**Hand-over after the customer visit: waterproof standard-size hobby servo**

The customer is a consumer brand selling radio-controlled cars and small boats under its own name, made under contract. Its buyers drive through puddles and lose steering to wet servos. It wants a waterproof servo to fit as standard and sell as a spare. This is a cheap product: cost weighs heavily, though being waterproof may cost a little. Volume is 100,000 a year.

What it must do:
- Hold 3 kg on a 10 mm arm at stall (0.29 N m), and 0.1 N m for long periods.
- Turn at 260 degrees per second unloaded.
- Turn 90 degrees for pulses of 1 to 2 ms, and 180 degrees for 0.5 to 2.5 ms, without reaching its end stops.
- Have no more than 1 degree of free play at the output, for straight running.
- Run on 4.8 to 6 V and never draw over 1 A, even on a sudden reversal, or the receiver cuts out.
- Survive a jammed wheel until the driver notices. The cars have a servo saver on the horn.
- Meet IP67 in fresh water, in air up to 50 °C.

What it must fit:
- A chassis opening of 41.5 x 21 mm, with a relief for the lead at one end, below the mounting face, 12 mm wide and 5 mm deep.
- Four mounting holes of 4.4 mm on 49 x 10 mm.
- Standard 25-tooth horns, 5.9 mm across, held by a 2.6 mm self-tapping screw.
- A standard three-way plug of 2.54 mm pitch, supply in the middle, up to 200 mm from the case.

It may be 48 mm high at most, output included, and weigh up to 50 g with its lead.

# The design

## What the steering asks of the drive

Three kilograms at 10 mm is 3 x 9.81 x 0.010 = 0.29 N m. The same pull also bends the output with 29 N, at the middle of the exposed spline. The speed of 260 deg/s is 43 rpm.

A three-pole brush motor, 15 mm across and 17 mm long, gives 2.1 mN m at stall and 10,200 rpm free on 4.8 V. If the gears pass on 60% of the torque, the ratio must be at least 0.29 / (0.0021 x 0.6) = 230. For the speed it may be at most 10,200 / 43.3 = 235. The window is narrow, and 231:1 falls inside it.

## Four stages folded into 40 mm

Three equal stages would each need about 6.1:1, so a 9-tooth pinion would drive 55 teeth. At module 0.6 that last wheel is some 33 mm across, and the cover is 17.4 mm wide inside. Four stages keep the teeth coarse where the torque is high:

- 9:48 and 10:50 at module 0.3
- 9:36 at module 0.4
- 12:26 at module 0.6

The last wheel is 16.8 mm across.

Laid out in a line, the four centre distances add up to 8.55 + 9 + 9 + 11.6 = 38.15 mm before either end has any room. So the train folds back on two pins. The first and third gears share the middle pin, and the second gear turns on a far pin. Output and motor are then only 20.15 mm apart, and the body is 40.5 x 20 mm, with 0.5 mm a side in the chassis.

The height limit lets the motor stand upright under the gears. All axes are parallel and plain spur gears do the work; a motor on its side would need a crown gear.

The fold puts the far pin 0.45 mm from the motor's axis, right above its pinion. A tower on the gear deck bridges the pinion and carries the pin, and the second gear is shaped like a hat to sit over it.

## Teeth that swell and teeth that carry

Metal gears would carry more, but they cost more and add mass. With the train at its best, 75%, the output sees 0.36 N m. Its teeth then take 0.36 / 0.00794 = 45 N over 4.2 mm of face. The estimate is about 33 MPa at the roots of the acetal output wheel and 56 MPa in the third gear's wheel, so the third gear is glass-filled nylon. The last mesh has 25 degree flanks for wider roots.

Nylon runs on acetal or brass in every mesh. The first wheel is plain nylon, which grows when damp, so its teeth are set back by a shift of -0.6 modules. The slow meshes are cut close, because their play reaches the horn.

Gears one to three turn on 1.5 mm pins with 0.03 mm of play. The middle pin takes 45 N from the last mesh and 23 N from the one before, both the same way. At worst that bends it with 68 x 12.2 / 4 = 207 N mm, or 207 / 0.331 = about 630 MPa. Soft stainless rod would stay bent, so the pins are hardened.

## Holding the output straight

The output gear runs on a hollow post of the deck below and in a bronze bush above, 8.2 mm apart. The horn's pull loads the bush with 29 x 13.5 / 8.2 = 48 N, and the last mesh can add 7 N. Over 1.6 mm of bore that is about 6 MPa, which oiled sintered bronze takes without a ball bearing.

The potentiometer sits under the post, on the same axis, and reads the output itself, so play in the earlier gears does not enter the reading. Crush ribs grip the flats of its shaft. A lug meets two blocks in the cover at 100 degrees each way, 10 degrees past the widest command.

## Getting the stall heat out of a sealed box

The board limits the current to 0.64 A. That should keep reversals off the receiver, and it holds the motor's stall heat to 0.64² x 7.5 = 3.1 W.

A moulded tub would save one joint and one gasket. But through 1.4 mm of nylon, over the 200 mm² or so that lies close to the motor, 3.1 W needs about 3.1 x 0.0014 / (0.3 x 0.0002) = 72 K. So the middle of the case is aluminium, with three saddles 0.2 mm from the can. Paste of 1 W/m K in that gap costs about 3 K.

Only this layer is metal. Cover, deck and base are glass-filled nylon, at half the density.

## Nine ways in for water

There are three case joints, the output shaft, four screws and the lead.

- **Joints:** equal silicone cords, 0.8 mm thick in grooves 0.6 mm deep, so squeezed by 25%.
- **Shaft:** an O-ring above the bush, squeezed by about 20%.
- **Screws:** they run inside the gaskets, so each head squeezes its own small O-ring by 25%.
- **Lead:** a rubber grommet in a closed slot 1.2 mm above the lower sealing face, so it does not disturb the gasket. Its three holes are 1.0 mm for cores of 1.2 mm.

## Made a hundred thousand times

This volume pays for moulds for the three nylon case parts and the four larger gears. The case parts' outer walls are drafted, and the core pins of the gears' bores are lapped to size. The middle case has one section along its whole length, so it is extruded, sawn, faced, slotted and anodised; a casting's draft would taper the gap at the motor.

The motor pinion is brass, turned and hobbed, because only a third of a millimetre remains between bore and tooth root. The bush is sintered, gaskets and grommet are compression moulded, and the label is die-cut film. Motor, potentiometer, pins, screws, O-rings and plug are bought.

## Wires that never move

The board lies under the motor and is soldered straight to the motor's tags and the potentiometer's legs. Only the three-core lead is wire, and none of it crosses a moving joint.

## Building it up from the deck

1. Press the pins into the deck and the pinion onto the motor, screw the motor under the deck and snap in the potentiometer.
2. Add a gasket, paste and the middle case, then the grommet with the lead.
3. Solder the board and centre the potentiometer with a 1.5 ms pulse.
4. Add the greased gears: first, second, output, third.
5. Lay in the second gasket and close the cover, which already holds O-ring and bush.
6. Turn the servo over, set the trimmer and close the base with the third gasket in it. Four 30 mm screws, each with its O-ring, clamp all four layers. The label goes on last.

The same screws open it for new gears, but they free the base too, so all joints must be reseated. For a new motor or potentiometer the board is unsoldered first, because it has almost no room to pass the saddles.

## Verdict against the brief

Two changes called for below are not in the model yet: it still has the 7.5 ohm motor and a single output wheel, with no sprung second one.

- **Stall torque:** to be tested on 6 V. It needs a train efficiency of about 60%, the very bottom of the 60 to 75% expected. On 4.8 V, missed at the low end: the 1 ohm shunt cuts the current to 4.8 / 8.5 = 0.56 A, and 60% then gives about 0.26 N m. Before release the motor needs a winding of at most 6.5 ohm with the same torque per ampere: 4.8 / (6.5 + 1) gives the full 0.64 A again. The bridge's own resistance still has to come off that, as does the 12% that copper gains between 20 and 50 °C, and the thicker wire may take a longer can.
- **0.1 N m for long:** to be tested; it takes about a third of the stall current.
- **Speed:** to be tested on 6 V, where 10,200 x (6 / 4.8) / 231 rpm is about 330 deg/s before friction. On 4.8 V, just missed: 10,200 / 231 rpm is 265 deg/s, but the motor's torque and speed imply about 0.09 A running free, and with the 1 ohm shunt that leaves 265 x (4.8 - 0.09 x 8.5) / (4.8 - 0.09 x 7.5) = 259 deg/s, still before friction. The 6.5 ohm winding brings the 265 back, so friction may take 2%. If it takes more, the winding must also be faster, with a higher current limit, still under 1 A, to keep the torque.
- **Travel:** the stops are 200 degrees apart, so 180 degrees fits; the angle for each pulse width is to be tested.
- **Free play:** missed. The estimate is 1.8 degrees, the price of moulded gears in plain bearings. Before release the output wheel must keep its full face for the load and get a thin second wheel beside it, sprung against it to close the last mesh; the spring, the tooth load on each wheel and the play left elsewhere have to be worked out. It costs two parts, a little friction and some height.
- **Current:** about 0.65 A at stall with the board's own draw, met; the reversal peak is to be tested.
- **Jammed wheel:** to be tested. The winding should settle near 120 °C. There is no slip clutch, so the gears rely on the car's servo saver.
- **IP67 and 50 °C:** to be tested. Dry from the mould, the first mesh has little tooth overlap, a contact ratio of about 1.2 as drawn, and less with play.
- **Chassis, holes, horn and plug:** met once in place, with 4.4 mm holes on 49 x 10 mm, a 25-tooth spline 5.9 mm across, a 2.1 mm hole for the 2.6 mm screw, and a plug of 2.54 mm pitch with the supply in the middle. The grommet stands out 3.2 mm and is 8.6 mm wide, inside the relief. That leaves 2.3 mm for the wires to turn down, which is tight. That, and tilting the servo in with the lead end first, has to be tried.
- **Lead:** met, over 220 mm outside the case.
- **Height:** met as drawn, 43.7 mm; the second output wheel and a longer motor would have to share the 4.3 mm left.
- **Mass:** 42 g is the budget and the pieces may come to 45 g, under the 50 g allowed as drawn; to be weighed. Neither figure includes the second output wheel, its spring or a longer motor: what they add has to be worked out before release, and at 45 g it may be 5 g at most.
- **Cost:** not costed. The metal middle, the lapped, gauged bores, the motor's special winding and the sprung output wheel are where it departs from the cheapest build.

design.py (build123d, millimetres) builds the pieces and their assembly, and ends with product, the parts list, where each made piece names the folder of its shop programs. Its other words: bodies: what moves as one, the first standing still; joins: how the copies of a body hold; joints: a tree, each at 0 in the pose drawn; stops: copies that meet at the end of a range; couples: gears, screws, belts and cables; cables: drawn only; order: each copy with the way it comes from, and how far; show: about six seconds of the product at work; yearly: how many are made in a year; spec: the ratings, loads, sizes and flows of such a product; drives: what moves each axis; tools: tool points with their payload. Part 1 of 2:

FILE: design.py
"""Waterproof standard-size hobby servo: 3 kg-cm, four plastic gear stages, 25-tooth spline."""
from collections import namedtuple
from math import acos, cos, degrees, pi, radians, sin, sqrt, tan

from build123d import *


# Case: four layers on one outline
LENGTH, WIDTH, CORNER_R = 40.5, 20, 1
Z_TUBE, Z_DECK, Z_SEAM = 4, 21, 24
DRAFT = 0.5
EDGE_R, ROOT_R, SEAM_BEVEL = 0.25, 0.4, 0.1

# Axes, all upright on the centre line
OUTPUT_X = -9.6
MIDDLE_X = 2
FAR_X = MIDDLE_X + 9
MOTOR_X = MIDDLE_X + 8.55
TRAVEL = 100  # each way from centre

# Gear cover, outside
Z_SHOULDER, KNEE_X, KNEE_R, Z_NOSE, SHOULDER_R = 37.4, 4.5, 30, 34.5, 0.45
HEEL_X, Z_HEEL = -17.6, 35.3
ROOF_W, ROOF_X, Z_ROOF = 17.4, -18.6, 38.1
Z_HOOD, HOOD_X, HOOD_LEAN = 38, 17.6, 28
PANEL_X, PANEL_L, PANEL_W, Z_PANEL = 11.65, 11.3, 17, 38.8
LABEL_L, LABEL_W, LABEL_T, LABEL_R = 10.2, 15.8, 0.15, 0.5
BOSS_FOOT_D, BOSS_TOP_D, Z_BOSS = 13, 11, 39.7
CAP_D, Z_CAP, MOAT_D = 4.8, 39.1, 7.1
CHANNEL_W, CHANNEL_L, RIB_W = 3.6, 16.3, 0.8
TAB_SPAN, TAB_W, TAB_T, Z_TAB, TAB_R = 56, 18, 2.3, 28.2, 0.4
MOUNT_PITCH_X, MOUNT_PITCH_Y, MOUNT_D = 49, 10, 4.4  # standard servo mounting pattern
GUSSET_L, GUSSET_W, GUSSET_H, GUSSET_TIP_L, GUSSET_TIP_H = 3.7, 1.2, 1.3, 0.6, 0.7
PARTING_X, PARTING_STEP = 18.3, 0.12  # the parting line climbs to the tabs here

# Gear cover, inside
COVER_WALL, ROOF_T, Z_CEILING, Z_HOOD_CEILING = 1.3, 1.1, 36.4, 37.3
COVER_CORNER, COVER_PLAY = 22.3, 0.05  # x + y of the inner corner faces, and the play a side on the deck's lip
Z_COVER_BOSS, PIN_BOSS_D, PIN_SOCKET_D = 35.5, 3.6, 1.52
STOP_R0, STOP_R1, STOP_ANGLE, Z_STOP = 4.5, 8.2, 25, 32

# Middle case and the lips that locate it
TUBE_WALL, TUBE_CORNER, DIE_R = 1.4, 23.6, 0.4
SADDLE_W, SADDLE_GAP = 5, 0.2  # three saddles lead the motor's heat into the aluminium, through a film of paste
LIP_PLAY, LIP_T, LIP_H, LIP_CORNER, LEAD_IN = 0.15, 0.8, 1, 23.1, 0.3
ROOM_L, ROOM_W = LENGTH - 2 * TUBE_WALL, WIDTH - 2 * TUBE_WALL
LIP_L, LIP_W = ROOM_L - 2 * LIP_PLAY, ROOM_W - 2 * LIP_PLAY

# Bottom cover
FLOOR_T, LEDGE, LEDGE_PLAY = 1.2, 1.5, 0.2
RELIEF, RELIEF_H, FOOT_LEAN = 4.7, 1.1, 12
GATE_W, GATE_H, GATE_T = 0.8, 1.6, 0.1

# Case screws, outside the gears and inside the gaskets
SCREW_INSET, SCREW_D, SCREW_L, SCREW_THREAD_L, SCREW_PITCH = 2.75, 2, 30, 9, 0.8
HEAD_D, HEAD_H, Z_HEAD_SEAT = 4, 1.4, 1.6  # the wide pan head of a screw for plastics
SCREW_CLEAR_D, SCREW_PORT_D, PILOT_D = 2.2, 2.5, 1.65
SCREWS = [(i * (LENGTH / 2 - SCREW_INSET), j * (WIDTH / 2 - SCREW_INSET)) for i in (-1, 1) for j in (-1, 1)]

# Seals
GASKET_CORD, GROOVE_W, GROOVE_DEPTH = 0.8, 0.95, 0.6  # squeezed by 25%, in a groove filled to 88%
GROOVE_INSET = COVER_WALL + COVER_PLAY - GROOVE_W / 2
NUB_D, NUB_H, NUB_PITCH = 1.05, 0.3, 10  # nubs keep each gasket in the middle of its groove, whichever way up
SHAFT_RING_D, SHAFT_CORD, GLAND_D, GLAND_H = 5.6, 1.2, 7.8, 1.5
SCREW_RING_D, SCREW_CORD, SCREW_GLAND_D, SCREW_GLAND_H = 1.9, 0.6, 3.5, 0.45  # the head squeezes the ring by 25%
SLOT_W, SLOT_H, Z_WIRE = 7, 3, 6.7  # the grommet's slot, clear of the sealing face
GROMMET_SQUEEZE, GROMMET_FLANGE, GROMMET_NOSE, GROMMET_WAY_D = 0.25, 0.8, 2.4, 1
GROMMET_BARB, GROMMET_BARB_L = 0.6, 1.2

# Gear deck
Z_PLATE, PLATE_T = Z_DECK, 1.2
POST_FOOT_D, Z_POST_SHOULDER, POST_D, Z_POST, POST_BORE = 7, 26.4, 5.5, 30.2, 3.6
TOWER_D, Z_TOWER_CEILING, TOWER_ROOF, Z_TOWER = 5.9, 25.3, 1.2, 29.1
Z_MIDDLE_BOSS, SEAT_FLOOR, LOW_LIP_X, LOW_LIP_H = 23.3, 0.8, 8, 0.6
HOOK_W, HOOK_T, BARB, BARB_H, WINDOW_W, CATCH_PLAY = 3, 0.8, 0.45, 1.3, 1, 0.2
FENCE_L, FENCE_H, FENCE_RIB_PITCH, FENCE_GRIP = 6, 2.5, 4.5, 1.4

# Gear train, 231:1. Shift, addendum and thinning are in modules. The fast stages have room to swell: the nylon wheel is moulded small,
# and both pinions have deep roots. The slow ones, whose play reaches the output, are cut close; the last has 25 degree flanks for a wider root
Toothing = namedtuple("Toothing", "module teeth shift addendum thinning pressure_angle")
MOTOR_PINION, WHEEL_1 = Toothing(0.3, 9, 0.35, 1, 0.03, 20), Toothing(0.3, 48, -0.6, 1, 0.1, 20)
PINION_1, WHEEL_2 = Toothing(0.3, 10, 0.35, 1, 0.03, 20), Toothing(0.3, 50, -0.45, 1, 0.06, 20)
PINION_2, WHEEL_3 = Toothing(0.4, 9, 0.45, 0.9, 0.03, 20), Toothing(0.4, 36, -0.45, 1, 0.04, 20)
PINION_3, WHEEL_4 = Toothing(0.6, 12, 0.25, 1, 0.03, 25), Toothing(0.6, 26, 0.1, 0.9, 0.03, 25)
END_PLAY, WEB_T = 0.1, 1.2  # a gear floats about one END_PLAY each way, which leaves 0.3 between two wheels
PIN_D, PIN_SEAT_D, GEAR_BORE = 1.5, 1.49, 1.53  # the pins are pressed into the deck; core pins are lapped to these sizes
LONG_PIN_L, Z_LONG_PIN, SHORT_PIN_L, Z_SHORT_PIN = 17, 20.7, 11.5, Z_TOWER_CEILING + SEAT_FLOOR
MOTOR_PINION_L, MOTOR_PINION_BORE, Z_MOTOR_PINION = 2.5, 1.49, 22.5
Z_GEAR_1, FACE_1, GEAR_1_H = Z_MIDDLE_BOSS + END_PLAY / 2, 1.2, 3.9
Z_GEAR_2, FACE_2, HAT_D, HAT_BORE, Z_CROWN = 25.1, 1.7, 8.6, 6.6, 31.5
Z_GEAR_3, PINION_3_L, FACE_3, RIM_3_D = Z_GEAR_1 + GEAR_1_H + END_PLAY / 2, 4.7, 3, 10.4
Z_GEAR_4, FACE_4, RIM_4_D, COLLAR_D = Z_POST_SHOULDER + END_PLAY, 5, 11, 7.5
LUG_R, LUG_ANGLE, LUG_H = 7, 26, 3
SPLINE_TEETH, SPLINE_D, SPLINE_ROOT_D, Z_TIP = 25, 5.9, 5.4, 43.7  # standard 25T servo spline
HORN_HOLE_D, HORN_HOLE_DEPTH = 2.1, 7  # for a 2.6 self-tapping horn screw
HORN_R = 10  # the arm at which the torque is rated
JOURNAL_PLAY, POST_PLAY, JOURNAL_LEAD = 0.08, 0.07, 0.6  # the output gear's play in its bush and on its post comes off the shafts
BUSH_BORE, BUSH_D, BUSH_L, Z_BUSH = 6, 9.3, 2, 35.4  # BUSH_D over the knurl
BUSH_BEVEL, BUSH_LAND, BUSH_PRESS = 0.2, 0.15, 0.25  # BUSH_PRESS at the knurl's crests
KNURL_TEETH, KNURL_R, KNURL_DEPTH = 12, 0.15, 0.09

# Motor and potentiometer
MOTOR_D, MOTOR_L, MOTOR_BOSS_D, MOTOR_BOSS_H, SHAFT_D, TAG_Y = 15, 17, 4, 1, 1.5, 5
MOTOR_EDGE_R, MOTOR_FRONT, MOTOR_FOOT_D, MOTOR_FOOT_H = 1, 2.5, 2.6, 0.4  # MOTOR_L is over the plastic feet of the tags
ARMATURE_D, ARMATURE_L, END_CAP_H = 10, 9, 1.2
MOTOR_SCREW_D, MOTOR_SCREW_L, MOTOR_SCREW_PITCH, MOTOR_SCREW_CLEAR_D, MOTOR_SCREW_Y = 1.6, 3, 0.35, 1.8, 5
MOTOR_HEAD_D, MOTOR_HEAD_H, MOTOR_THREAD_L = 3.2, 1.3, 2.4  # ISO 7045 pan head
POT_W, POT_H, POT_BUSH_D, POT_BUSH_L = 10, 6, 5, 3
POT_SHAFT_D, POT_FLATS, POT_FLATS_L, Z_POT_TIP, SOCKET_RIB_PITCH, SOCKET_GRIP = 3, 2, 4, 34.2, 1.2, 2.2
LEG_Y, LEG_PITCH = -3.5, 2.5
SEAT_PLAY, SOCKET_PLAY, PILOT_PLAY = 0.2, 0.1, 0.04  # across moulded seats, the shaft's flats, and the bosses of motor and potentiometer
HEADROOM = 0.4  # between what must not touch
CRUSH_R, CRUSH, CRUSH_LEAD = 0.3, 0.05, 0.7  # crush ribs take up a seat's play: radius, bite and length of lead-in

# Board, lead and plug
BOARD_L, BOARD_W, BOARD_T, BOARD_CORNER = 35.2, 14.8, 1, 21.5
Z_BOARD = Z_PLATE - MOTOR_L - BOARD_T
TAG_HOLE_D, LEG_HOLE_D, BOSS_HOLE_D, TAIL = 1.3, 0.9, 4.6, 0.5
PAD_X, PAD_PITCH, WIRE_HOLE_D = -14.2, 1.9, 0.8
WIRE_D, WIRE_PITCH = 1.2, 1.25
PLUG_L, PLUG_W, PLUG_T, PLUG_PITCH = 14, 7.9, 2.7, 2.54  # standard three-way servo plug
PLUG_X, PLUG_Y, LOOP_X, LOOP_R = -88, -6, -152, 14

ON_BASE = (Align.CENTER, Align.CENTER, Align.MIN)
HANGING = (Align.CENTER, Align.CENTER, Align.MAX)


def level(z):
    return Plane.XY.offset(z)


def polar(radius, angle):
    return radius * cos(radians(angle)), radius * sin(radians(angle))


def lean(height):
    """How far a drafted wall moves over that height."""
    return height * tan(radians(DRAFT))


def circles(builder, z, *diameters):
    """The round edges of those diameters at that height."""
    return [e for e in builder.edges().filter_by(GeomType.CIRCLE)
            if abs(e.center().Z - z) < 0.01 and any(abs(2 * e.radius - d) < 0.3 for d in diameters)]


def case_outline(z, inset=0):
    with BuildSketch(level(z)) as outline:
        RectangleRounded(LENGTH - 2 * inset, WIDTH - 2 * inset, CORNER_R - inset)
    return outline.sketch


def octagon(z, length, width, corner, inset=0):
    """A rectangle whose corners are cut off along x + y = corner, to pass inside the case screws."""
    x, y, corner = length / 2 - inset, width / 2 - inset, corner - inset * sqrt(2)
    with BuildSketch(level(z)) as outline:
        Rectangle(2 * x, 2 * y)
        chamfer(outline.vertices(), x + y - corner)
    return outline.sketch


def gasket_groove(z):
    with BuildSketch(level(z)) as groove:
        for inset, mode in ((GROOVE_INSET - GROOVE_W / 2, Mode.ADD), (GROOVE_INSET + GROOVE_W / 2, Mode.SUBTRACT)):
            RectangleRounded(LENGTH - 2 * inset, WIDTH - 2 * inset, SCREW_INSET - inset, mode=mode)
    return groove.sketch


def sector(z, x, r0, r1, start, end):
    with BuildSketch(level(z)) as part_ring:
        with Locations((x, 0)):
            Circle(r1)
            Circle(r0, mode=Mode.SUBTRACT)
            Polygon((0, 0), polar(2 * r1, start), polar(2 * r1, end), align=None, mode=Mode.INTERSECT)
    return part_ring.sketch


def saddles(z, play=0):
    """Three bands from the motor's axis, to both sides and to the near end; the middle case's saddles lie in them."""
    with BuildSketch(level(z)) as bands:
        with Locations((MOTOR_X, 0)):
            Rectangle(SADDLE_W + 2 * play, WIDTH)
            Rectangle(LENGTH / 2 - MOTOR_X, SADDLE_W + 2 * play, align=(Align.MIN, Align.CENTER))
    return bands.sketch


def case_lip(z, height):
    """The lip that enters the middle case, up or down. It is parted for the saddles, so it goes in one way round only."""
    with BuildPart() as lip:
        extrude(octagon(z, LIP_L, LIP_W, LIP_CORNER), height)
        chamfer(lip.edges().group_by(Axis.Z)[-1 if height > 0 else 0], LEAD_IN)
        extrude(octagon(z, LIP_L, LIP_W, LIP_CORNER, LIP_T), height, mode=Mode.SUBTRACT)
        extrude(saddles(z, HEADROOM), height, mode=Mode.SUBTRACT)
    return lip.part


def crush_ribs(z, x, across, pitch, length):
    """Two pairs of hanging ribs with pointed ends, which face each other and bite into a part that measures "across" along x."""
    with BuildPart() as ribs:
        with Locations((x, 0, z)), GridLocations(across + 2 * (CRUSH_R - CRUSH), pitch, 2, 2):
            Cylinder(CRUSH_R, length, align=HANGING)
            with Locations((0, 0, -length)):
                Cone(CRUSH_R / 3, CRUSH_R, CRUSH_LEAD, align=HANGING)
    return ribs.part


def tip_radius(toothing):
    return toothing.module * (toothing.teeth / 2 + toothing.shift + toothing.addendum)


def toothed(z, toothing, tooth_at=None, gap_at=None):
    """Involute teeth with round roots; a tooth or a gap points to the mating gear."""
    module, teeth, shift, _, thinning, pressure_angle = toothing
    alpha, pitch = radians(pressure_angle), 360 / teeth
    base, root, tip = module * teeth / 2 * cos(alpha), module * (teeth / 2 + shift - 1.25), tip_radius(toothing)
    foot = max(base, root + 0.25 * module)
    radii = [foot + (tip - foot) * (k / 4) ** 1.5 for k in range(5)]
    at_base = (pi / 2 + 2 * shift * tan(alpha) - thinning) / teeth + tan(alpha) - alpha
    flank = [(r, degrees(at_base - tan(acos(base / r)) + acos(base / r))) for r in radii]
    first = gap_at + pitch / 2 if tooth_at is None else tooth_at
    with BuildSketch(level(z)) as gear:
        with BuildLine():
            for k in range(teeth):
                middle = first + k * pitch
                rising = [polar(r, middle - half) for r, half in flank]
                falling = [polar(r, middle + half) for r, half in reversed(flank)]
                Spline(rising)
                ThreePointArc(rising[-1], polar(tip, middle), falling[0])
                Spline(falling)
                ThreePointArc(falling[-1], polar(root, middle + pitch / 2), polar(foot, middle + pitch - flank[0][1]))
        make_face()
    return gear.sketch


def cover_skin():
    """The gear cover's outside, as one solid."""
    end, hood_start = LENGTH / 2, MIDDLE_X - RIB_W / 2
    with BuildPart() as skin:
        # Walls, with the shoulders falling to the motor end and a bevel at the output end
        extrude(case_outline(Z_SEAM, SEAM_BEVEL), SEAM_BEVEL, taper=-45)
        extrude(case_outline(Z_SEAM + SEAM_BEVEL), Z_ROOF - Z_SEAM, taper=2 * DRAFT)
        with BuildSketch(Plane.XZ) as side:
            Polygon((-end, Z_SEAM), (end, Z_SEAM), (end, Z_NOSE), (KNEE_X, Z_SHOULDER), (HEEL_X, Z_SHOULDER), (-end, Z_HEEL), align=None)
            fillet(side.vertices().filter_by_position(Axis.X, KNEE_X - 1, KNEE_X + 1), KNEE_R)
        extrude(amount=WIDTH, both=True, mode=Mode.INTERSECT)
        fillet([e for e in skin.edges() if e.bounding_box().min.Z > Z_NOSE - 0.5 and (abs(e.center().Y) > 1 or abs(e.center().X) > end - 1)], SHOULDER_R)

        # Roof plate round the output
        with BuildPart() as roof:
            with BuildSketch(level(Z_ROOF)):
                with Locations((ROOF_X, 0)):
                    RectangleRounded(MIDDLE_X - CHANNEL_W / 2 - ROOF_X, ROOF_W, TAB_R, align=(Align.MIN, Align.CENTER))
            extrude(amount=Z_HEEL - Z_ROOF)
            fillet(roof.edges().group_by(Axis.Z)[-1], EDGE_R)

        # Hood over the far gears, with the label's panel on it
        with BuildPart() as hood:
            foot = Z_NOSE - 0.4
            with BuildSketch(level(foot)):
                with Locations((hood_start, 0)):
                    Rectangle(end - hood_start, ROOF_W + 2 * lean(Z_HOOD - foot), align=(Align.MIN, Align.CENTER))
            extrude(amount=Z_HOOD - foot, taper=DRAFT)
            with BuildSketch(Plane.XZ):
                Polygon((0, foot), (HOOD_X + (Z_HOOD - foot) * tan(radians(HOOD_LEAN)), foot), (HOOD_X, Z_HOOD), (0, Z_HOOD), align=None)
            extrude(amount=WIDTH, both=True, mode=Mode.INTERSECT)
            fillet([e for e in hood.edges() if e.center().Z > foot + 0.1], EDGE_R - 0.1)
        with BuildPart() as panel:
            with BuildSketch(level(Z_HOOD)):
                with Locations((PANEL_X, 0)):
                    RectangleRounded(PANEL_L, PANEL_W, TAB_R)
            extrude(amount=Z_PANEL - Z_HOOD, taper=4 * DRAFT)
            fillet(panel.edges().group_by(Axis.Z)[-1], EDGE_R - 0.1)
        with BuildSketch(level(Z_PANEL)):
            with Locations((PANEL_X, 0)):
                RectangleRounded(LABEL_L + 0.4, LABEL_W + 0.4, TAB_R)
        extrude(amount=-LABEL_T, mode=Mode.SUBTRACT)

        # Moat and channel round the cap, crossed by a rib
        with BuildSketch(level(Z_SHOULDER)):
            with Locations((MIDDLE_X, 0)):
                Circle(MOAT_D / 2)
                Rectangle(CHANNEL_W / 2, CHANNEL_L, align=(Align.MIN, Align.CENTER))
                Rectangle(RIB_W, WIDTH, mode=Mode.SUBTRACT)
        extrude(amount=1, mode=Mode.SUBTRACT)
        with BuildPart() as cap:
            with Locations((MIDDLE_X, 0, Z_CAP)):
                Cylinder(CAP_D / 2, Z_CAP - Z_CEILING, align=HANGING)
            fillet(cap.edges().sort_by(Axis.Z)[-1], EDGE_R)

        # Output boss, blended at its rim and into the roof
        with Locations((OUTPUT_X, 0, Z_ROOF)):
            Cone(BOSS_FOOT_D / 2, BOSS_TOP_D / 2, Z_BOSS - Z_ROOF, align=ON_BASE)
        fillet(circles(skin, Z_ROOF, BOSS_FOOT_D) + circles(skin, Z_BOSS, BOSS_TOP_D), ROOT_R)

        # Under the tabs the end walls are drafted downward, behind a small step
        with BuildPart(mode=Mode.SUBTRACT):
            with BuildSketch(level(Z_TAB)):
                Rectangle(TAB_SPAN, WIDTH + 2)
                Rectangle(2 * PARTING_X, WIDTH + 2, mode=Mode.SUBTRACT)
            extrude(amount=Z_SEAM - Z_TAB)
            extrude(case_outline(Z_TAB, PARTING_STEP), Z_SEAM - Z_TAB, taper=DRAFT, mode=Mode.SUBTRACT)

        # Mounting tabs, each blended into its wall, with a gusset and two holes
        top = Z_TAB + TAB_T
        with BuildPart() as tabs:
            with BuildSketch(level(Z_TAB)):
                RectangleRounded(TAB_SPAN, TAB_W, TAB_R)
            extrude(amount=TAB_T, taper=2 * DRAFT)
            fillet(tabs.edges().group_by(Axis.Z)[-1], EDGE_R)
            wall = end - 2 * lean(top - Z_SEAM)
            with BuildSketch(Plane.XZ) as root:
                Polygon((wall - 1, top - 1), (wall + 1, top - 1), (wall + 1, top), (wall, top), (wall - lean(4), top + 1), (wall - 1, top + 1), align=None)
                fillet(root.vertices().sort_by_distance((wall, top))[0], ROOT_R)
                mirror(about=Plane.YZ)
            extrude(amount=TAB_W / 2 - ROOT_R, both=True)
            with Locations((0, 0, top)), GridLocations(MOUNT_PITCH_X, MOUNT_PITCH_Y, 2, 2):
                Hole(MOUNT_D / 2, TAB_T)
        with BuildPart() as gussets:
            with BuildSketch(Plane.XZ):
                tip = end + GUSSET_L
                Polygon((end - 1, top - 1), (tip, top - 1), (tip, top), (tip - GUSSET_TIP_L, top + GUSSET_TIP_H), (end, top + GUSSET_H), (end - 1, top + GUSSET_H), align=None)
            extrude(amount=GUSSET_W / 2, both=True)
            fillet([e for e in gussets.edges() if e.center().Z > top + 0.1 and abs(e.center().Y) > 0.1 and e.center().X > end - 0.9], EDGE_R)
            mirror(about=Plane.YZ)
    return skin.part


def make_gear_cover():
    end, wall = LENGTH / 2, ROOF_T
    with BuildPart() as cover:
        add(cover_skin())

        # Gear room, following the shoulders and rising under the hood
        with BuildPart(mode=Mode.SUBTRACT):
            with BuildSketch(Plane.XZ):
                Polygon((-end, Z_SEAM), (end, Z_SEAM), (end, Z_NOSE - wall), (KNEE_X, Z_CEILING), (HEEL_X + 0.5, Z_CEILING), (-end, Z_HEEL - 1.4), align=None)
            extrude(amount=WIDTH / 2, both=True)
            with BuildPart():
                start = PANEL_X - PANEL_L / 2 + wall
                with BuildSketch(level(Z_STOP)):
                    with Locations((start, 0)):
                        Rectangle(end - start, ROOF_W - 2 * wall, align=(Align.MIN, Align.CENTER))
                extrude(amount=Z_HOOD_CEILING - Z_STOP, taper=DRAFT)
                with BuildSketch(Plane.XZ):
                    slope = [(HOOD_X - wall / cos(radians(HOOD_LEAN)) + (Z_HOOD - z) * tan(radians(HOOD_LEAN)), z) for z in (Z_STOP, Z_HOOD)]
                    Polygon((0, Z_STOP), *slope, (0, Z_HOOD), align=None)
                extrude(amount=WIDTH / 2, both=True, mode=Mode.INTERSECT)
            extrude(octagon(Z_SEAM, LENGTH - 2 * COVER_WALL, WIDTH - 2 * COVER_WALL, COVER_CORNER), Z_ROOF - Z_SEAM, taper=DRAFT, mode=Mode.INTERSECT)

        # Bosses for the bush and the two pins, and the two travel stops
        with Locations((OUTPUT_X, 0, Z_BUSH)):
            Cylinder(BUSH_D / 2 + wall, Z_CEILING - Z_BUSH + 0.2, align=ON_BASE)
        with Locations((MIDDLE_X, 0, Z_COVER_BOSS), (FAR_X, 0, Z_COVER_BOSS)):
            Cylinder(PIN_BOSS_D / 2, Z_HOOD_CEILING - Z_COVER_BOSS + 0.1, align=ON_BASE)
        face = 180 - TRAVEL - LUG_ANGLE / 2
        for start in (face - STOP_ANGLE, -face):
            extrude(sector(Z_STOP, OUTPUT_X, STOP_R0, STOP_R1, start, start + STOP_ANGLE), Z_CEILING - Z_STOP + 0.2, taper=-DRAFT)

        # Bush seat, O-ring gland and shaft hole
        seat, shoulder, way = (BUSH_D - BUSH_PRESS) / 2, Z_BUSH + BUSH_L, (BUSH_BORE + LEAD_IN) / 2
        with BuildSketch(Plane.XZ):
            with Locations((OUTPUT_X, 0)):
                Polygon((0, Z_BUSH), (seat + 0.15, Z_BUSH), (seat, Z_BUSH + LEAD_IN), (seat, shoulder), (GLAND_D / 2 + 0.1, shoulder),
                        (GLAND_D / 2, shoulder + 0.2), (GLAND_D / 2, shoulder + GLAND_H), (way, shoulder + GLAND_H),
                        (way, Z_BOSS), (0, Z_BOSS), align=None)
        revolve(axis=Axis((OUTPUT_X, 0, 0), (0, 0, 1)), mode=Mode.SUBTRACT)

        # Pin sockets and the screws' pilot holes, each with a lead-in
        for x, pin_top in ((MIDDLE_X, Z_LONG_PIN + LONG_PIN_L), (FAR_X, Z_SHORT_PIN + SHORT_PIN_L)):
            with Locations(Location((x, 0, Z_COVER_BOSS), (180, 0, 0))):
                CounterSinkHole(PIN_SOCKET_D / 2, PIN_SOCKET_D / 2 + LEAD_IN, pin_top + SEAT_PLAY - Z_COVER_BOSS, 90)
        mouth = PILOT_D / 2 + lean(SCREW_THREAD_L / 2)
        for x, y in SCREWS:
            depth = (Z_NOSE - 0.7 if x > 0 else Z_HEEL + 0.4) - Z_SEAM  # cored up to the roof
            with Locations((x, y, Z_SEAM)):
                Cone(mouth, mouth - lean(depth), depth, align=ON_BASE, mode=Mode.SUBTRACT)
                Cone(SCREW_CLEAR_D / 2, PILOT_D / 2, SCREW_PITCH, align=ON_BASE, mode=Mode.SUBTRACT)
    return cover.part


def make_label():
    with BuildPart() as label:
        with BuildSketch():
            RectangleRounded(LABEL_L, LABEL_W, LABEL_R)
        extrude(amount=LABEL_T)
    return label.part


def hook_windows():
    """The steel that comes down through the deck to form the barbs of the potentiometer's hooks."""
    face, catch, top = (POT_W + SEAT_PLAY) / 2, Z_PLATE - POT_H - CATCH_PLAY, Z_PLATE + PLATE_T
    with BuildPart() as windows:
        with BuildSketch(level(catch)):
            with Locations((OUTPUT_X, face - WINDOW_W / 2), (OUTPUT_X, WINDOW_W / 2 - face)):
                Rectangle(HOOK_W + 0.2, WINDOW_W)
        extrude(amount=top - catch, taper=-DRAFT)
    return windows.part


def motor_seat():
    """The pilot for the motor's boss, with its lead-in, and the pinion's room above it."""
    seat = (MOTOR_BOSS_D + PILOT_PLAY) / 2
    with BuildPart() as room:
        with BuildSketch(Plane.XZ):
            with Locations((MOTOR_X, 0)):
                Polygon((0, Z_PLATE), (seat + LEAD_IN, Z_PLATE), (seat, Z_PLATE + LEAD_IN), (seat, Z_PLATE + PLATE_T),
                        (seat - lean(4), Z_TOWER_CEILING), (0, Z_TOWER_CEILING), align=None)
        revolve(axis=Axis((MOTOR_X, 0, 0), (0, 0, 1)))
    return room.part


def make_gear_deck():
    """Only its band shows."""
    plate_top, journal = Z_PLATE + PLATE_T, (POST_D - POST_PLAY) / 2
    cover_room = (LENGTH - 2 * COVER_WALL, WIDTH - 2 * COVER_WALL, COVER_CORNER)
    with BuildPart() as deck:
        # The band, with a gasket groove and a locating lip on each face; the upper lip is lower where it runs under gear 2
        extrude(case_outline(Z_DECK), Z_SEAM - Z_DECK, taper=DRAFT)
        chamfer(deck.edges().group_by(Axis.Z)[-1], SEAM_BEVEL)
        with BuildPart() as lip:
            extrude(octagon(Z_SEAM, *cover_room, COVER_PLAY), LIP_H)
            chamfer(lip.edges().group_by(Axis.Z)[-1], LEAD_IN)
            with Locations((LOW_LIP_X, 0, Z_SEAM + LOW_LIP_H)):
                Box(LENGTH, WIDTH, LIP_H, align=(Align.MIN, Align.CENTER, Align.MIN), mode=Mode.SUBTRACT)
        extrude(octagon(plate_top, *cover_room, COVER_PLAY + LIP_T), Z_SEAM + LIP_H - plate_top, mode=Mode.SUBTRACT)
        add(case_lip(Z_DECK, -LIP_H))
        extrude(gasket_groove(Z_DECK), GROOVE_DEPTH, mode=Mode.SUBTRACT)
        extrude(gasket_groove(Z_SEAM), -GROOVE_DEPTH, mode=Mode.SUBTRACT)

        # Output post: a shoulder and journal for the gear, bored to pilot the potentiometer on the same axis
        bush_top = Z_PLATE + POT_BUSH_L
        with BuildPart():
            with BuildSketch(Plane.XZ):
                with Locations((OUTPUT_X, 0)):
                    Polygon((0, plate_top), (POST_FOOT_D / 2 + 2 * lean(5), plate_top), (POST_FOOT_D / 2, Z_POST_SHOULDER), (journal, Z_POST_SHOULDER),
                            (journal, Z_POST - LEAD_IN), (journal - LEAD_IN, Z_POST), (0, Z_POST), align=None)
            revolve(axis=Axis((OUTPUT_X, 0, 0), (0, 0, 1)))
        with BuildSketch(Plane.XZ):
            seat = (POT_BUSH_D + PILOT_PLAY) / 2
            with Locations((OUTPUT_X, 0)):
                Polygon((0, Z_PLATE), (seat + LEAD_IN, Z_PLATE), (seat, Z_PLATE + LEAD_IN), (seat, bush_top + SEAT_PLAY),
                        (POST_BORE / 2 + 2 * lean(5), bush_top + 1), (POST_BORE / 2, Z_POST), (0, Z_POST), align=None)
        revolve(axis=Axis((OUTPUT_X, 0, 0), (0, 0, 1)), mode=Mode.SUBTRACT)
        fillet(circles(deck, plate_top, POST_FOOT_D), ROOT_R)

        # Tower over the motor pinion: it carries the far pin and is open toward gear 1
        with BuildPart():
            tower_top = Z_TOWER_CEILING + TOWER_ROOF
            with Locations((FAR_X, 0, plate_top)):
                Cone(TOWER_D / 2 + 2 * lean(5), TOWER_D / 2, tower_top - plate_top, align=ON_BASE)
            with Locations((FAR_X, 0, tower_top)):
                Cylinder(PIN_BOSS_D / 2, Z_TOWER - tower_top, align=ON_BASE)
            with Locations((MIDDLE_X, 0, plate_top)):
                clear = tip_radius(WHEEL_1) + SEAT_PLAY
                Cone(clear, clear + lean(8), 8, align=ON_BASE, mode=Mode.SUBTRACT)
        add(motor_seat(), mode=Mode.SUBTRACT)
        with Locations((MOTOR_X, 0, plate_top)), GridLocations(0, 2 * MOTOR_SCREW_Y, 1, 2):
            Hole(MOTOR_SCREW_CLEAR_D / 2, PLATE_T)

        # Blind press seats for the pins, and screw holes. The middle pin's boss hangs below the plate, cut back for the motor
        with BuildPart():
            with Locations((MIDDLE_X, 0, Z_MIDDLE_BOSS)):
                Cylinder(PIN_BOSS_D / 2, Z_MIDDLE_BOSS - Z_LONG_PIN + SEAT_FLOOR, align=HANGING)
            with BuildPart(mode=Mode.SUBTRACT) as pocket:
                with Locations((MOTOR_X, 0, Z_PLATE)):
                    Cylinder((MOTOR_D + SEAT_PLAY) / 2, MOTOR_L, align=HANGING)
                chamfer(pocket.edges().sort_by(Axis.Z)[-1], 0.6)
        for x, mouth, floor in ((MIDDLE_X, Z_MIDDLE_BOSS, Z_LONG_PIN), (FAR_X, Z_TOWER, Z_SHORT_PIN)):
            with Locations((x, 0, mouth)):
                CounterSinkHole(PIN_SEAT_D / 2, PIN_SEAT_D / 2 + 0.15, mouth - floor, 60)
        with BuildSketch(level(Z_SEAM)):
            with Locations(*SCREWS):
                Circle(SCREW_CLEAR_D / 2)
        extrude(amount=Z_DECK - Z_SEAM, mode=Mode.SUBTRACT)

        # Two ribbed fences clock the potentiometer without play, two hooks hold it up
        face, catch = (POT_W + SEAT_PLAY) / 2, Z_PLATE - POT_H - CATCH_PLAY
        with BuildPart() as fences:
            with Locations((OUTPUT_X, 0, Z_PLATE)), GridLocations(2 * face + LIP_T, 0, 2, 1):
                Box(LIP_T, FENCE_L, FENCE_H, align=HANGING)
            chamfer([e for e in fences.edges().filter_by(Axis.Y).group_by(Axis.Z)[0] if abs(e.center().X - OUTPUT_X) < face + 0.1], LEAD_IN)
            add(crush_ribs(Z_PLATE, OUTPUT_X, POT_W, FENCE_RIB_PITCH, FENCE_GRIP))
        with BuildPart():
            with BuildSketch(level(Z_PLATE)):
                with Locations((OUTPUT_X, face - BARB - 0.1)):
                    Rectangle(HOOK_W, BARB + HOOK_T + 0.15, align=(Align.CENTER, Align.MIN))
            extrude(amount=catch - BARB_H - Z_PLATE, taper=DRAFT)
            with BuildSketch(Plane.YZ.offset(OUTPUT_X)):
                Polygon((face - 1, catch - BARB_H), (face + 0.2, catch - BARB_H), (face - BARB, catch - 0.3), (face - BARB, catch), (face - 1, catch), align=None)
            extrude(amount=HOOK_W, both=True, mode=Mode.SUBTRACT)
            mirror(about=Plane.XZ)
        add(hook_windows(), mode=Mode.SUBTRACT)
    return deck.part


def tube_section():
    """The extrusion: even walls, three saddles round the motor, and an open screw channel in each corner."""
    with BuildSketch() as section:
        RectangleRounded(LENGTH, WIDTH, CORNER_R)
        with BuildSketch(mode=Mode.SUBTRACT) as room:
            add(octagon(0, ROOM_L, ROOM_W, TUBE_CORNER))
            add(saddles(0), mode=Mode.SUBTRACT)
            with Locations((MOTOR_X, 0)):
                Circle(MOTOR_D / 2 + SADDLE_GAP)
            with Locations(*SCREWS):
                Circle(SCREW_PORT_D / 2)
            fillet(room.vertices().filter_by(lambda v: abs(v.X) + abs(v.Y) < TUBE_CORNER + 0.01), DIE_R)
    return section.sketch


def slot_outline(x, more=0, z=0):
    """The grommet's slot, grown all round, across the lead at x."""
    with BuildSketch(Plane.YZ.offset(x)) as slot:
        with Locations((0, z)):
            SlotOverall(SLOT_W + 2 * more, SLOT_H + 2 * more)
    return slot.sketch


def make_middle_case():
    with BuildPart() as tube:
        extrude(tube_section(), Z_DECK - Z_TUBE)
        extrude(slot_outline(-LENGTH / 2, z=Z_WIRE - Z_TUBE), TUBE_WALL, mode=Mode.SUBTRACT)
    return tube.part


def make_bottom_cover():
    parting, ledge = Z_TUBE - SEAM_BEVEL, Z_BOARD - LEDGE_PLAY
    with BuildPart() as tray:
        # Walls with a bevelled seam, a foot that leans in, and the gate's stub at the motor end
        extrude(case_outline(parting), SEAM_BEVEL, taper=45)
        extrude(case_outline(parting), RELIEF_H - parting, taper=2 * DRAFT)
        extrude(tray.faces().sort_by(Axis.Z)[0], RELIEF_H, taper=FOOT_LEAN)
        fillet(tray.edges().group_by(Axis.Z)[0], EDGE_R)
        with Locations((LENGTH / 2, 0, parting)):
            Box(2 * GATE_T, GATE_W, GATE_H, align=HANGING)
        with BuildSketch():  # corner reliefs for the screw heads
            with GridLocations(LENGTH, WIDTH, 2, 2):
                RectangleRounded(2 * RELIEF, 2 * RELIEF, RELIEF - SCREW_INSET)
        extrude(amount=RELIEF_H, mode=Mode.SUBTRACT)

        # Room for the board, which is soldered to motor and potentiometer; four corner ledges back it in a knock
        extrude(octagon(ledge, LIP_L, LIP_W, LIP_CORNER, LIP_T), Z_TUBE - ledge, mode=Mode.SUBTRACT)
        with BuildPart(mode=Mode.SUBTRACT) as well:
            extrude(octagon(FLOOR_T, LIP_L, LIP_W, LIP_CORNER - LEDGE, LIP_T), ledge - FLOOR_T)
            fillet(well.edges().group_by(Axis.Z)[0], ROOT_R)

        # Gasket groove and locating lip, cut away for the grommet's barb
        extrude(gasket_groove(Z_TUBE), -GROOVE_DEPTH, mode=Mode.SUBTRACT)
        add(case_lip(Z_TUBE, LIP_H))
        with Locations((-LENGTH / 2, 0, Z_TUBE)):
            Box(6, SLOT_W + 2 * GROMMET_BARB, LIP_H, align=ON_BASE, mode=Mode.SUBTRACT)

        # Screw holes, each with a seat for the head and a shallow gland in which the head squeezes its O-ring
        with Locations(*SCREWS):
            Cylinder(HEAD_D / 2 + 0.1, Z_HEAD_SEAT, align=ON_BASE, mode=Mode.SUBTRACT)
            Cylinder(SCREW_GLAND_D / 2, Z_HEAD_SEAT + SCREW_GLAND_H, align=ON_BASE, mode=Mode.SUBTRACT)
            Cylinder(SCREW_CLEAR_D / 2, Z_TUBE, align=ON_BASE, mode=Mode.SUBTRACT)
    return tray.part


def make_case_gasket():
    """A round cord, which seals however it lies; its nubs are a little wider than the groove."""
    length, width = LENGTH - 2 * GROOVE_INSET, WIDTH - 2 * GROOVE_INSET
    with BuildPart() as gasket:
        with BuildSketch(mode=Mode.PRIVATE) as run:
            RectangleRounded(length, width, SCREW_INSET - GROOVE_INSET)
        with BuildSketch(Plane.YZ):
            with Locations((width / 2, 0)):
                Circle(GASKET_CORD / 2)
        sweep(path=run.sketch.wire())
        for grid in ((NUB_PITCH, width, 4, 2), (length, NUB_PITCH, 2, 2)):
            with GridLocations(*grid):
                Cylinder(NUB_D / 2, NUB_H)
    return gasket.part


def grommet_ways():
    """The lead is split here. Each core goes in by a funnel at the nose and is squeezed all round, which seals it and takes its pull."""
    nose = -GROMMET_FLANGE - GROMMET_NOSE
    with BuildPart() as ways:
        with Locations(Plane.YZ.offset(nose)), GridLocations(PAD_PITCH, 0, 3, 1):
            Cylinder(GROMMET_WAY_D / 2, TUBE_WALL + GROMMET_BARB_L - nose, align=ON_BASE)
            Cone(GROMMET_WAY_D / 2 + LEAD_IN, GROMMET_WAY_D / 2, 2 * LEAD_IN, align=ON_BASE)
    return ways.part


def make_grommet():
    """Drawn free: the slot squeezes its neck all round. Origin: the middle of the slot, on the outer face of the case wall."""
    with BuildPart() as grommet:
        extrude(slot_outline(0, GROMMET_SQUEEZE), TUBE_WALL)
        extrude(slot_outline(0, GROMMET_FLANGE), -GROMMET_FLANGE)
        extrude(slot_outline(TUBE_WALL, GROMMET_BARB), GROMMET_BARB_L, taper=30)  # the barb, pushed through from outside
        extrude(slot_outline(-GROMMET_FLANGE, GROMMET_SQUEEZE), -GROMMET_NOSE, taper=8)  # the nose that eases the lead's bend
        add(grommet_ways(), mode=Mode.SUBTRACT)
    return grommet.part


def make_motor_pinion():
    with BuildPart() as pinion:
        extrude(toothed(0, MOTOR_PINION, tooth_at=180), MOTOR_PINION_L)
        Hole(MOTOR_PINION_BORE / 2)
    return pinion.part


def make_gear_1():
    with BuildPart() as gear:
        extrude(toothed(0, WHEEL_1, gap_at=0), FACE_1)
        extrude(toothed(FACE_1, PINION_1, tooth_at=0), GEAR_1_H - FACE_1)
        with Locations(Rotation(180, 0, 0)):
            CounterSinkHole(GEAR_BORE / 2, GEAR_BORE / 2 + LEAD_IN, GEAR_1_H, 90)
    return gear.part


def make_gear_2():
    """Shaped like a hat, to sit over the deck's tower; its hub reaches down inside, to bear near the wheel."""
    seat, height = Z_TOWER + END_PLAY - Z_GEAR_2, Z_COVER_BOSS - END_PLAY - Z_GEAR_2
    crown, hollow = Z_CROWN - Z_GEAR_2, Z_CROWN - WEB_T - Z_GEAR_2
    with BuildPart() as gear:
        extrude(toothed(0, WHEEL_2, gap_at=180), FACE_2)
        with Locations((0, 0, FACE_2)):
            Cone(HAT_D / 2, HAT_D / 2 - 2 * lean(crown - FACE_2), crown - FACE_2, align=ON_BASE)
        fillet(gear.edges().group_by(Axis.Z)[-1], 0.6)
        extrude(toothed(crown, PINION_2, tooth_at=180), height - crown)
        Cone(HAT_BORE / 2, HAT_BORE / 2 - 2 * lean(hollow), hollow, align=ON_BASE, mode=Mode.SUBTRACT)
        with Locations((0, 0, seat)):
            Cone(PIN_BOSS_D / 2 - 0.1, PIN_BOSS_D / 2, hollow - seat, align=ON_BASE)
        fillet(circles(gear, FACE_2, HAT_D) + circles(gear, hollow, HAT_BORE, PIN_BOSS_D), ROOT_R)
        with Locations(Location((0, 0, seat), (180, 0, 0))):
            CounterSinkHole(GEAR_BORE / 2, GEAR_BORE / 2 + LEAD_IN, height, 90)
    return gear.part


def make_gear_3():
    web_top, height = PINION_3_L + WEB_T, Z_COVER_BOSS - END_PLAY - Z_GEAR_3
    with BuildPart() as gear:
        extrude(toothed(0, PINION_3, tooth_at=180), PINION_3_L)
        extrude(toothed(PINION_3_L, WHEEL_3, gap_at=0), FACE_3)
        with Locations((0, 0, web_top)):
            Cone(RIM_3_D / 2, RIM_3_D / 2 + 0.1, FACE_3 - WEB_T, align=ON_BASE, mode=Mode.SUBTRACT)
            Cone(PIN_BOSS_D / 2 + 0.1, PIN_BOSS_D / 2, height - web_top, align=ON_BASE)
        fillet(circles(gear, web_top, RIM_3_D, PIN_BOSS_D), ROOT_R)
        with Locations(Rotation(180, 0, 0)):
            CounterSinkHole(GEAR_BORE / 2, GEAR_BORE / 2 + LEAD_IN, height, 90)
    return gear.part


def make_output_gear():
    collar, spline, tip = Z_BUSH - END_PLAY - Z_GEAR_4, Z_BOSS - JOURNAL_LEAD - Z_GEAR_4, Z_TIP - Z_GEAR_4
    bore_top, socket_top, web = Z_POST + HEADROOM - Z_GEAR_4, Z_POT_TIP + HEADROOM - Z_GEAR_4, FACE_4 - WEB_T
    with BuildPart() as gear:
        # Wheel, cored from below between hub and rim, with the stop lug on top
        extrude(toothed(0, WHEEL_4, gap_at=0), FACE_4)
        with BuildSketch():
            Circle(RIM_4_D / 2)
            Circle(COLLAR_D / 2, mode=Mode.SUBTRACT)
        extrude(amount=web, taper=2 * DRAFT, mode=Mode.SUBTRACT)
        fillet(circles(gear, web, RIM_4_D, COLLAR_D), ROOT_R)
        extrude(sector(FACE_4, 0, SPLINE_D / 2, LUG_R, 180 - LUG_ANGLE / 2, 180 + LUG_ANGLE / 2), LUG_H)

        # Thrust collar, journal with a lead-in for bush and O-ring, and spline
        journal = (BUSH_BORE - JOURNAL_PLAY) / 2
        with Locations((0, 0, FACE_4)):
            Cone(COLLAR_D / 2, COLLAR_D / 2 - 2 * lean(collar - FACE_4), collar - FACE_4, align=ON_BASE)
            Cylinder(journal, spline - FACE_4, align=ON_BASE)
        with Locations((0, 0, spline)):
            Cone(journal, journal - LEAD_IN - 0.1, JOURNAL_LEAD, align=ON_BASE)
        with BuildPart():
            pitch, crest, root = 360 / SPLINE_TEETH, SPLINE_D / 2 - 0.01, SPLINE_ROOT_D / 2
            with BuildSketch(level(spline)):
                tooth = ((root, -0.42), (crest, -0.1), (crest, 0.1), (root, 0.42))
                Polygon(*[polar(r, (k + part) * pitch) for k in range(SPLINE_TEETH) for r, part in tooth], align=None)
            extrude(amount=tip - spline, taper=DRAFT)
            with Locations((0, 0, tip)):
                Cone(root - 0.1 + 6, root - 0.1, 6, align=HANGING, mode=Mode.INTERSECT)
        with Locations((0, 0, tip)):
            CounterSinkHole(HORN_HOLE_D / 2, HORN_HOLE_D / 2 + 0.1, HORN_HOLE_DEPTH, 90)

        # Bore for the deck's post, and the ribbed socket that grips the potentiometer's flats
        with Locations(Rotation(180, 0, 0)):
            CounterSinkHole(POST_D / 2, POST_D / 2 + 0.2, bore_top, 60)
        with BuildSketch(level(socket_top)):
            Circle((POT_SHAFT_D + SEAT_PLAY) / 2)
            Rectangle(POT_FLATS + SOCKET_PLAY, 2 * POT_SHAFT_D, mode=Mode.INTERSECT)
        extrude(amount=bore_top - socket_top, taper=-DRAFT, mode=Mode.SUBTRACT)
        add(crush_ribs(socket_top, 0, POT_FLATS, SOCKET_RIB_PITCH, HEADROOM + LEAD_IN + SOCKET_GRIP))
    return gear.part


def knurl(z):
    """The bush's outline: a straight knurl, which the die forms."""
    with BuildSketch(level(z)) as outline:
        Circle(BUSH_D / 2 - KNURL_DEPTH)
        with PolarLocations(BUSH_D / 2 - KNURL_R, KNURL_TEETH):
            Circle(KNURL_R)
    return outline.sketch


def make_output_bush():
    """Each bevel ends in a land, so that the punches have no feather edge."""
    inner, root, step = BUSH_BORE / 2, BUSH_D / 2 - KNURL_DEPTH, BUSH_LAND + BUSH_BEVEL
    end = [(inner, BUSH_BEVEL), (inner + BUSH_LAND, BUSH_BEVEL), (inner + step, 0), (root - step, 0), (root - BUSH_LAND, BUSH_BEVEL), (BUSH_D, BUSH_BEVEL)]
    with BuildPart() as bush:
        with BuildSketch(Plane.XZ):
            Polygon(*end, *[(r, BUSH_L - z) for r, z in reversed(end)], align=None)
        revolve(axis=Axis.Z)
        extrude(knurl(0), BUSH_L, mode=Mode.INTERSECT)
    return bush.part


def make_control_board():
    with BuildPart() as board:
        extrude(octagon(0, BOARD_L, BOARD_W, BOARD_CORNER), BOARD_T)
        with Locations((MOTOR_X, 0)):
            Hole(BOSS_HOLE_D / 2)
            with GridLocations(0, 2 * TAG_Y, 1, 2):
                Hole(TAG_HOLE_D / 2)
        with Locations((OUTPUT_X, LEG_Y)), GridLocations(LEG_PITCH, 0, 3, 1):
            Hole(LEG_HOLE_D / 2)
        with Locations((PAD_X, 0)), GridLocations(0, PAD_PITCH, 1, 3):
            Hole(WIRE_HOLE_D / 2)
    return board.part


# Bought parts

def make_motor():
    """Can, magnets and end cap. Two solder tags stand on plastic feet, which keep the can off the board. Origin: the middle of the front face."""
    can = MOTOR_L - MOTOR_FOOT_H
    with BuildPart() as motor:
        Cylinder(MOTOR_D / 2, can, align=HANGING)
        fillet(motor.edges().sort_by(Axis.Z)[-1], MOTOR_EDGE_R)
        Cylinder(MOTOR_BOSS_D / 2, MOTOR_BOSS_H, align=ON_BASE)
        with Locations((0, 0, -can)):
            Cylinder(MOTOR_BOSS_D / 2, MOTOR_BOSS_H, align=HANGING)
            with GridLocations(0, 2 * TAG_Y, 1, 2):
                Cylinder(MOTOR_FOOT_D / 2, MOTOR_FOOT_H, align=HANGING)
                Box(1.15, 0.3, MOTOR_FOOT_H + BOARD_T + TAIL, align=HANGING)
        with Locations((0, 0, -MOTOR_FRONT)):
            Cylinder(ARMATURE_D / 2 + 0.3, can - MOTOR_FRONT - END_CAP_H, align=HANGING, mode=Mode.SUBTRACT)
        with GridLocations(0, 2 * MOTOR_SCREW_Y, 1, 2):  # tapped fixing holes
            Hole(MOTOR_SCREW_D / 2, MOTOR_THREAD_L)
        with BuildSketch(level(END_CAP_H - can)):  # the seam of the end cap
            Circle(MOTOR_D)
            Circle(MOTOR_D / 2 - 0.2, mode=Mode.SUBTRACT)
        extrude(amount=0.2, mode=Mode.SUBTRACT)
        with Locations((0, 0, -MOTOR_L)):
            Cylinder(SHAFT_D / 2 + 0.02, MOTOR_L + MOTOR_BOSS_H, align=ON_BASE, mode=Mode.SUBTRACT)
    return motor.part


def make_motor_rotor():
    with BuildPart() as rotor:
        with Locations((0, 0, END_PLAY - MOTOR_L)):
            Cylinder(SHAFT_D / 2, MOTOR_L - END_PLAY + Z_MOTOR_PINION + MOTOR_PINION_L - Z_PLATE, align=ON_BASE)
        chamfer(rotor.edges().sort_by(Axis.Z)[-1], 0.2)
        with Locations((0, 0, -MOTOR_FRONT - END_PLAY)):
            Cylinder(1.6, MOTOR_L - MOTOR_FOOT_H - MOTOR_FRONT - END_CAP_H - 2 * END_PLAY, align=HANGING)
        with BuildSketch(level(-MOTOR_FRONT - 1)):  # three poles
            Circle(ARMATURE_D / 2)
            with PolarLocations(ARMATURE_D / 2, 3):
                Rectangle(5, 1.2, mode=Mode.SUBTRACT)
        extrude(amount=-ARMATURE_L)
    return rotor.part


def make_potentiometer():
    """Origin: the middle of the face that lies against the deck."""
    with BuildPart() as pot:
        Box(POT_W, POT_W, POT_H, align=HANGING)
        chamfer(pot.edges().filter_by(Axis.Z), 0.8)
        chamfer(pot.edges().group_by(Axis.Z)[-1], LEAD_IN)
        Cylinder(POT_BUSH_D / 2, POT_BUSH_L, align=ON_BASE)
        with Locations((0, LEG_Y, -POT_H)), GridLocations(LEG_PITCH, 0, 3, 1):
            Box(0.7, 0.35, Z_PLATE - POT_H - Z_BOARD + TAIL, align=HANGING)
        with Locations((0, 0, 1 - POT_H)):
            Cylinder(POT_SHAFT_D / 2 + 0.03, POT_H + POT_BUSH_L, align=ON_BASE, mode=Mode.SUBTRACT)
            Cylinder(3.7, 1.4, align=ON_BASE, mode=Mode.SUBTRACT)
    return pot.part


def make_potentiometer_shaft():
    tip = Z_POT_TIP - Z_PLATE
    with BuildPart() as shaft:
        with Locations((0, 0, 1.1 - POT_H)):
            Cylinder(3.5, 1.2, align=ON_BASE)
            Cylinder(POT_SHAFT_D / 2, tip + POT_H - 1.1, align=ON_BASE)
        with Locations((0, 0, tip)), GridLocations(POT_FLATS + 2, 0, 2, 1):
            Box(2, 2 * POT_SHAFT_D, POT_FLATS_L, align=HANGING, mode=Mode.SUBTRACT)
        chamfer(shaft.edges().group_by(Axis.Z)[-1], LEAD_IN)
    return shaft.part


def make_pin(length):
    with BuildPart() as pin:
        Cylinder(PIN_D / 2, length, align=ON_BASE)
        chamfer(pin.edges().filter_by(GeomType.CIRCLE), 0.15)
    return pin.part


def make_screw(d, length, head_d, head_h):
    with BuildPart() as screw:
        Cylinder(head_d / 2, head_h, align=ON_BASE)
        fillet(screw.edges().sort_by(Axis.Z)[-1], head_h / 2)
        Cylinder(d / 2, length, align=HANGING)
        chamfer(screw.edges().sort_by(Axis.Z)[0], d / 8)
        with BuildSketch(level(head_h)):  # cross recess
            Rectangle(d, d / 4)
            Rectangle(d / 4, d)
        extrude(amount=-0.6 * head_h, mode=Mode.SUBTRACT)
    return screw.part


def make_o_ring(bore, cord):
    with BuildPart() as ring:
        Torus((bore + cord) / 2, cord / 2)
    return ring.part


def make_plug():
    """Origin: under the middle of the end that the wires enter. Two bevels key it."""
    with BuildPart() as plug:
        Box(PLUG_L, PLUG_W, PLUG_T, align=(Align.MIN, Align.CENTER, Align.MIN))
        chamfer(plug.edges().filter_by(Axis.X).group_by(Axis.Z)[0], 0.6)
        with Locations((0, 0, PLUG_T / 2)), GridLocations(0, PLUG_PITCH, 1, 3):
            Box(2 * PLUG_L - 2, 1.6, 1.6, mode=Mode.SUBTRACT)
            Box(2 * PLUG_L, 0.9, 0.9, mode=Mode.SUBTRACT)
        with Locations((PLUG_L - 5, 0, PLUG_T)), GridLocations(0, PLUG_PITCH, 1, 3):  # latch windows
            Box(2.4, 1.4, 1.2, mode=Mode.SUBTRACT)
    return plug.part

def make_plug_contact():
    with BuildPart() as contact:
        with Locations((2, 0, 0)):
            Box(PLUG_L - 3, 1.6, 1.6, align=(Align.MIN, Align.CENTER, Align.CENTER))
        with Locations((PLUG_L - 1, 0, 0)):  # socket for a 0.64 square pin
            Box(12, 0.7, 0.7, mode=Mode.SUBTRACT)
    return contact.part


def core(side, finish):
    """One core of the lead, from its pad through the grommet and round to its contact."""
    split_y, y, lying = side * PAD_PITCH, side * WIRE_PITCH, WIRE_D / 2 + 0.05
    way = [([PAD_X, split_y, Z_BOARD + BOARD_T], [-0.4, 0, 0.9]),
           ([-LENGTH / 2 + TUBE_WALL + GROMMET_BARB_L, split_y, Z_WIRE], [-1, 0, 0]),
           ([-LENGTH / 2 - GROMMET_FLANGE - GROMMET_NOSE, split_y, Z_WIRE], [-1, 0, 0]),
           ([-30, y - 0.7, 4], [-1, -0.05, -0.45]),
           ([-38, y - 0.6, 1.8], [-1, 0.05, -0.15]),
           ([-52, y + 0.3, lying], [-1, 0, 0]),
           ([LOOP_X, y, lying], [-1, 0, 0]),
           ([LOOP_X - LOOP_R - y, -LOOP_R, lying], [0, -1, 0]),
           ([LOOP_X, -2 * LOOP_R - y, lying], [1, 0, 0]),
           ([PLUG_X - 14, PLUG_Y - 1 - y, lying], [1, 0.2, 0]),
           ([PLUG_X, PLUG_Y - side * PLUG_PITCH, PLUG_T / 2], [1, 0, 0]),
           ([PLUG_X + 2, PLUG_Y - side * PLUG_PITCH, PLUG_T / 2], [1, 0, 0])]
    return {"d": WIRE_D, "finish": finish, "through": [["case", point, heading] for point, heading in way]}


if __name__ == "__main__":
    gasket, screw_ring, contact = make_case_gasket(), make_o_ring(SCREW_RING_D, SCREW_CORD), make_plug_contact()
    screw, motor_screw = make_screw(SCREW_D, SCREW_L, HEAD_D, HEAD_H), make_screw(MOTOR_SCREW_D, MOTOR_SCREW_L, MOTOR_HEAD_D, MOTOR_HEAD_H)
    sunk = GROOVE_DEPTH - GASKET_CORD / 2
    assembly = Compound(children=[
        Location((0, 0, 0)) * make_gear_deck(),  # Gear deck-1
        Location((0, 0, 0)) * make_gear_cover(),  # Gear cover-1
        Location((0, 0, Z_TUBE)) * make_middle_case(),  # Middle case-1
        Location((0, 0, 0)) * make_bottom_cover(),  # Bottom cover-1
        Location((PANEL_X, 0, Z_PANEL - LABEL_T)) * make_label(),  # Label-1
        *[Location((0, 0, z)) * gasket for z in (Z_TUBE - sunk, Z_DECK + sunk, Z_SEAM - sunk)],  # Case gasket
        Location((-LENGTH / 2, 0, Z_WIRE)) * make_grommet(),  # Grommet-1
        Location((0, 0, Z_BOARD)) * make_control_board(),  # Control board-1
        Location((MOTOR_X, 0, Z_PLATE)) * make_motor(),  # Motor-1
        Location((MOTOR_X, 0, Z_PLATE)) * make_motor_rotor(),  # Motor rotor-1
        Location((MOTOR_X, 0, Z_MOTOR_PINION)) * make_motor_pinion(),  # Motor pinion-1
        *[Location((MOTOR_X, side * MOTOR_SCREW_Y, Z_PLATE + PLATE_T)) * motor_screw for side in (-1, 1)],  # Motor screw
        Location((OUTPUT_X, 0, Z_PLATE)) * make_potentiometer(),  # Potentiometer-1
        Location((OUTPUT_X, 0, Z_PLATE)) * make_potentiometer_shaft(),  # Potentiometer shaft-1
        Location((MIDDLE_X, 0, Z_LONG_PIN)) * make_pin(LONG_PIN_L),  # Long pin-1
        Location((FAR_X, 0, Z_SHORT_PIN)) * make_pin(SHORT_PIN_L),  # Short pin-1
        Location((MIDDLE_X, 0, Z_GEAR_1)) * make_gear_1(),  # First gear-1
        Location((FAR_X, 0, Z_GEAR_2)) * make_gear_2(),  # Second gear-1
        Location((MIDDLE_X, 0, Z_GEAR_3)) * make_gear_3(),  # Third gear-1
        Location((OUTPUT_X, 0, Z_GEAR_4)) * make_output_gear(),  # Output gear-1
        Location((OUTPUT_X, 0, Z_BUSH)) * make_output_bush(),  # Output bush-1
        Location((OUTPUT_X, 0, Z_BUSH + BUSH_L + GLAND_H / 2)) * make_o_ring(SHAFT_RING_D, SHAFT_CORD),  # Shaft O-ring-1
        *[Location((x, y, Z_HEAD_SEAT + SCREW_GLAND_H / 2)) * screw_ring for x, y in SCREWS],  # Screw O-ring
        *[Location((x, y, Z_HEAD_SEAT), (180, 0, 0)) * screw for x, y in SCREWS],  # Case screw
        Location((PLUG_X, PLUG_Y, 0)) * make_plug(),  # Plug-1
        *[Location((PLUG_X, PLUG_Y + k * PLUG_PITCH, PLUG_T / 2)) * contact for k in (-1, 0, 1)],  # Plug contact
    ])

UP, DOWN = [0, 0, 1], [0, 0, -1]
BLACK, WHITE = "#1b1a1c plastic", "#f4f2ec plastic"
MOTOR = f"brush DC motor {MOTOR_D} x {MOTOR_L}, 3 to 6 V, 7.5 ohm; at 4.8 V 10200 rpm, 2.1 mNm stall"
POTENTIOMETER = "rotary potentiometer 5k, 10 mm square, 220 deg, shaft 3 with two flats"
SCREW = f"stainless cross-recess pan-head screw for plastics {SCREW_D}x{SCREW_L}, plain shank"
PLUG = "3-pin supply and signal plug, JR type, 2.54 pitch, 6 V 3 A"

product = {
    "name": "Waterproof standard servo, 3 kg-cm",
    "yearly": 100000,
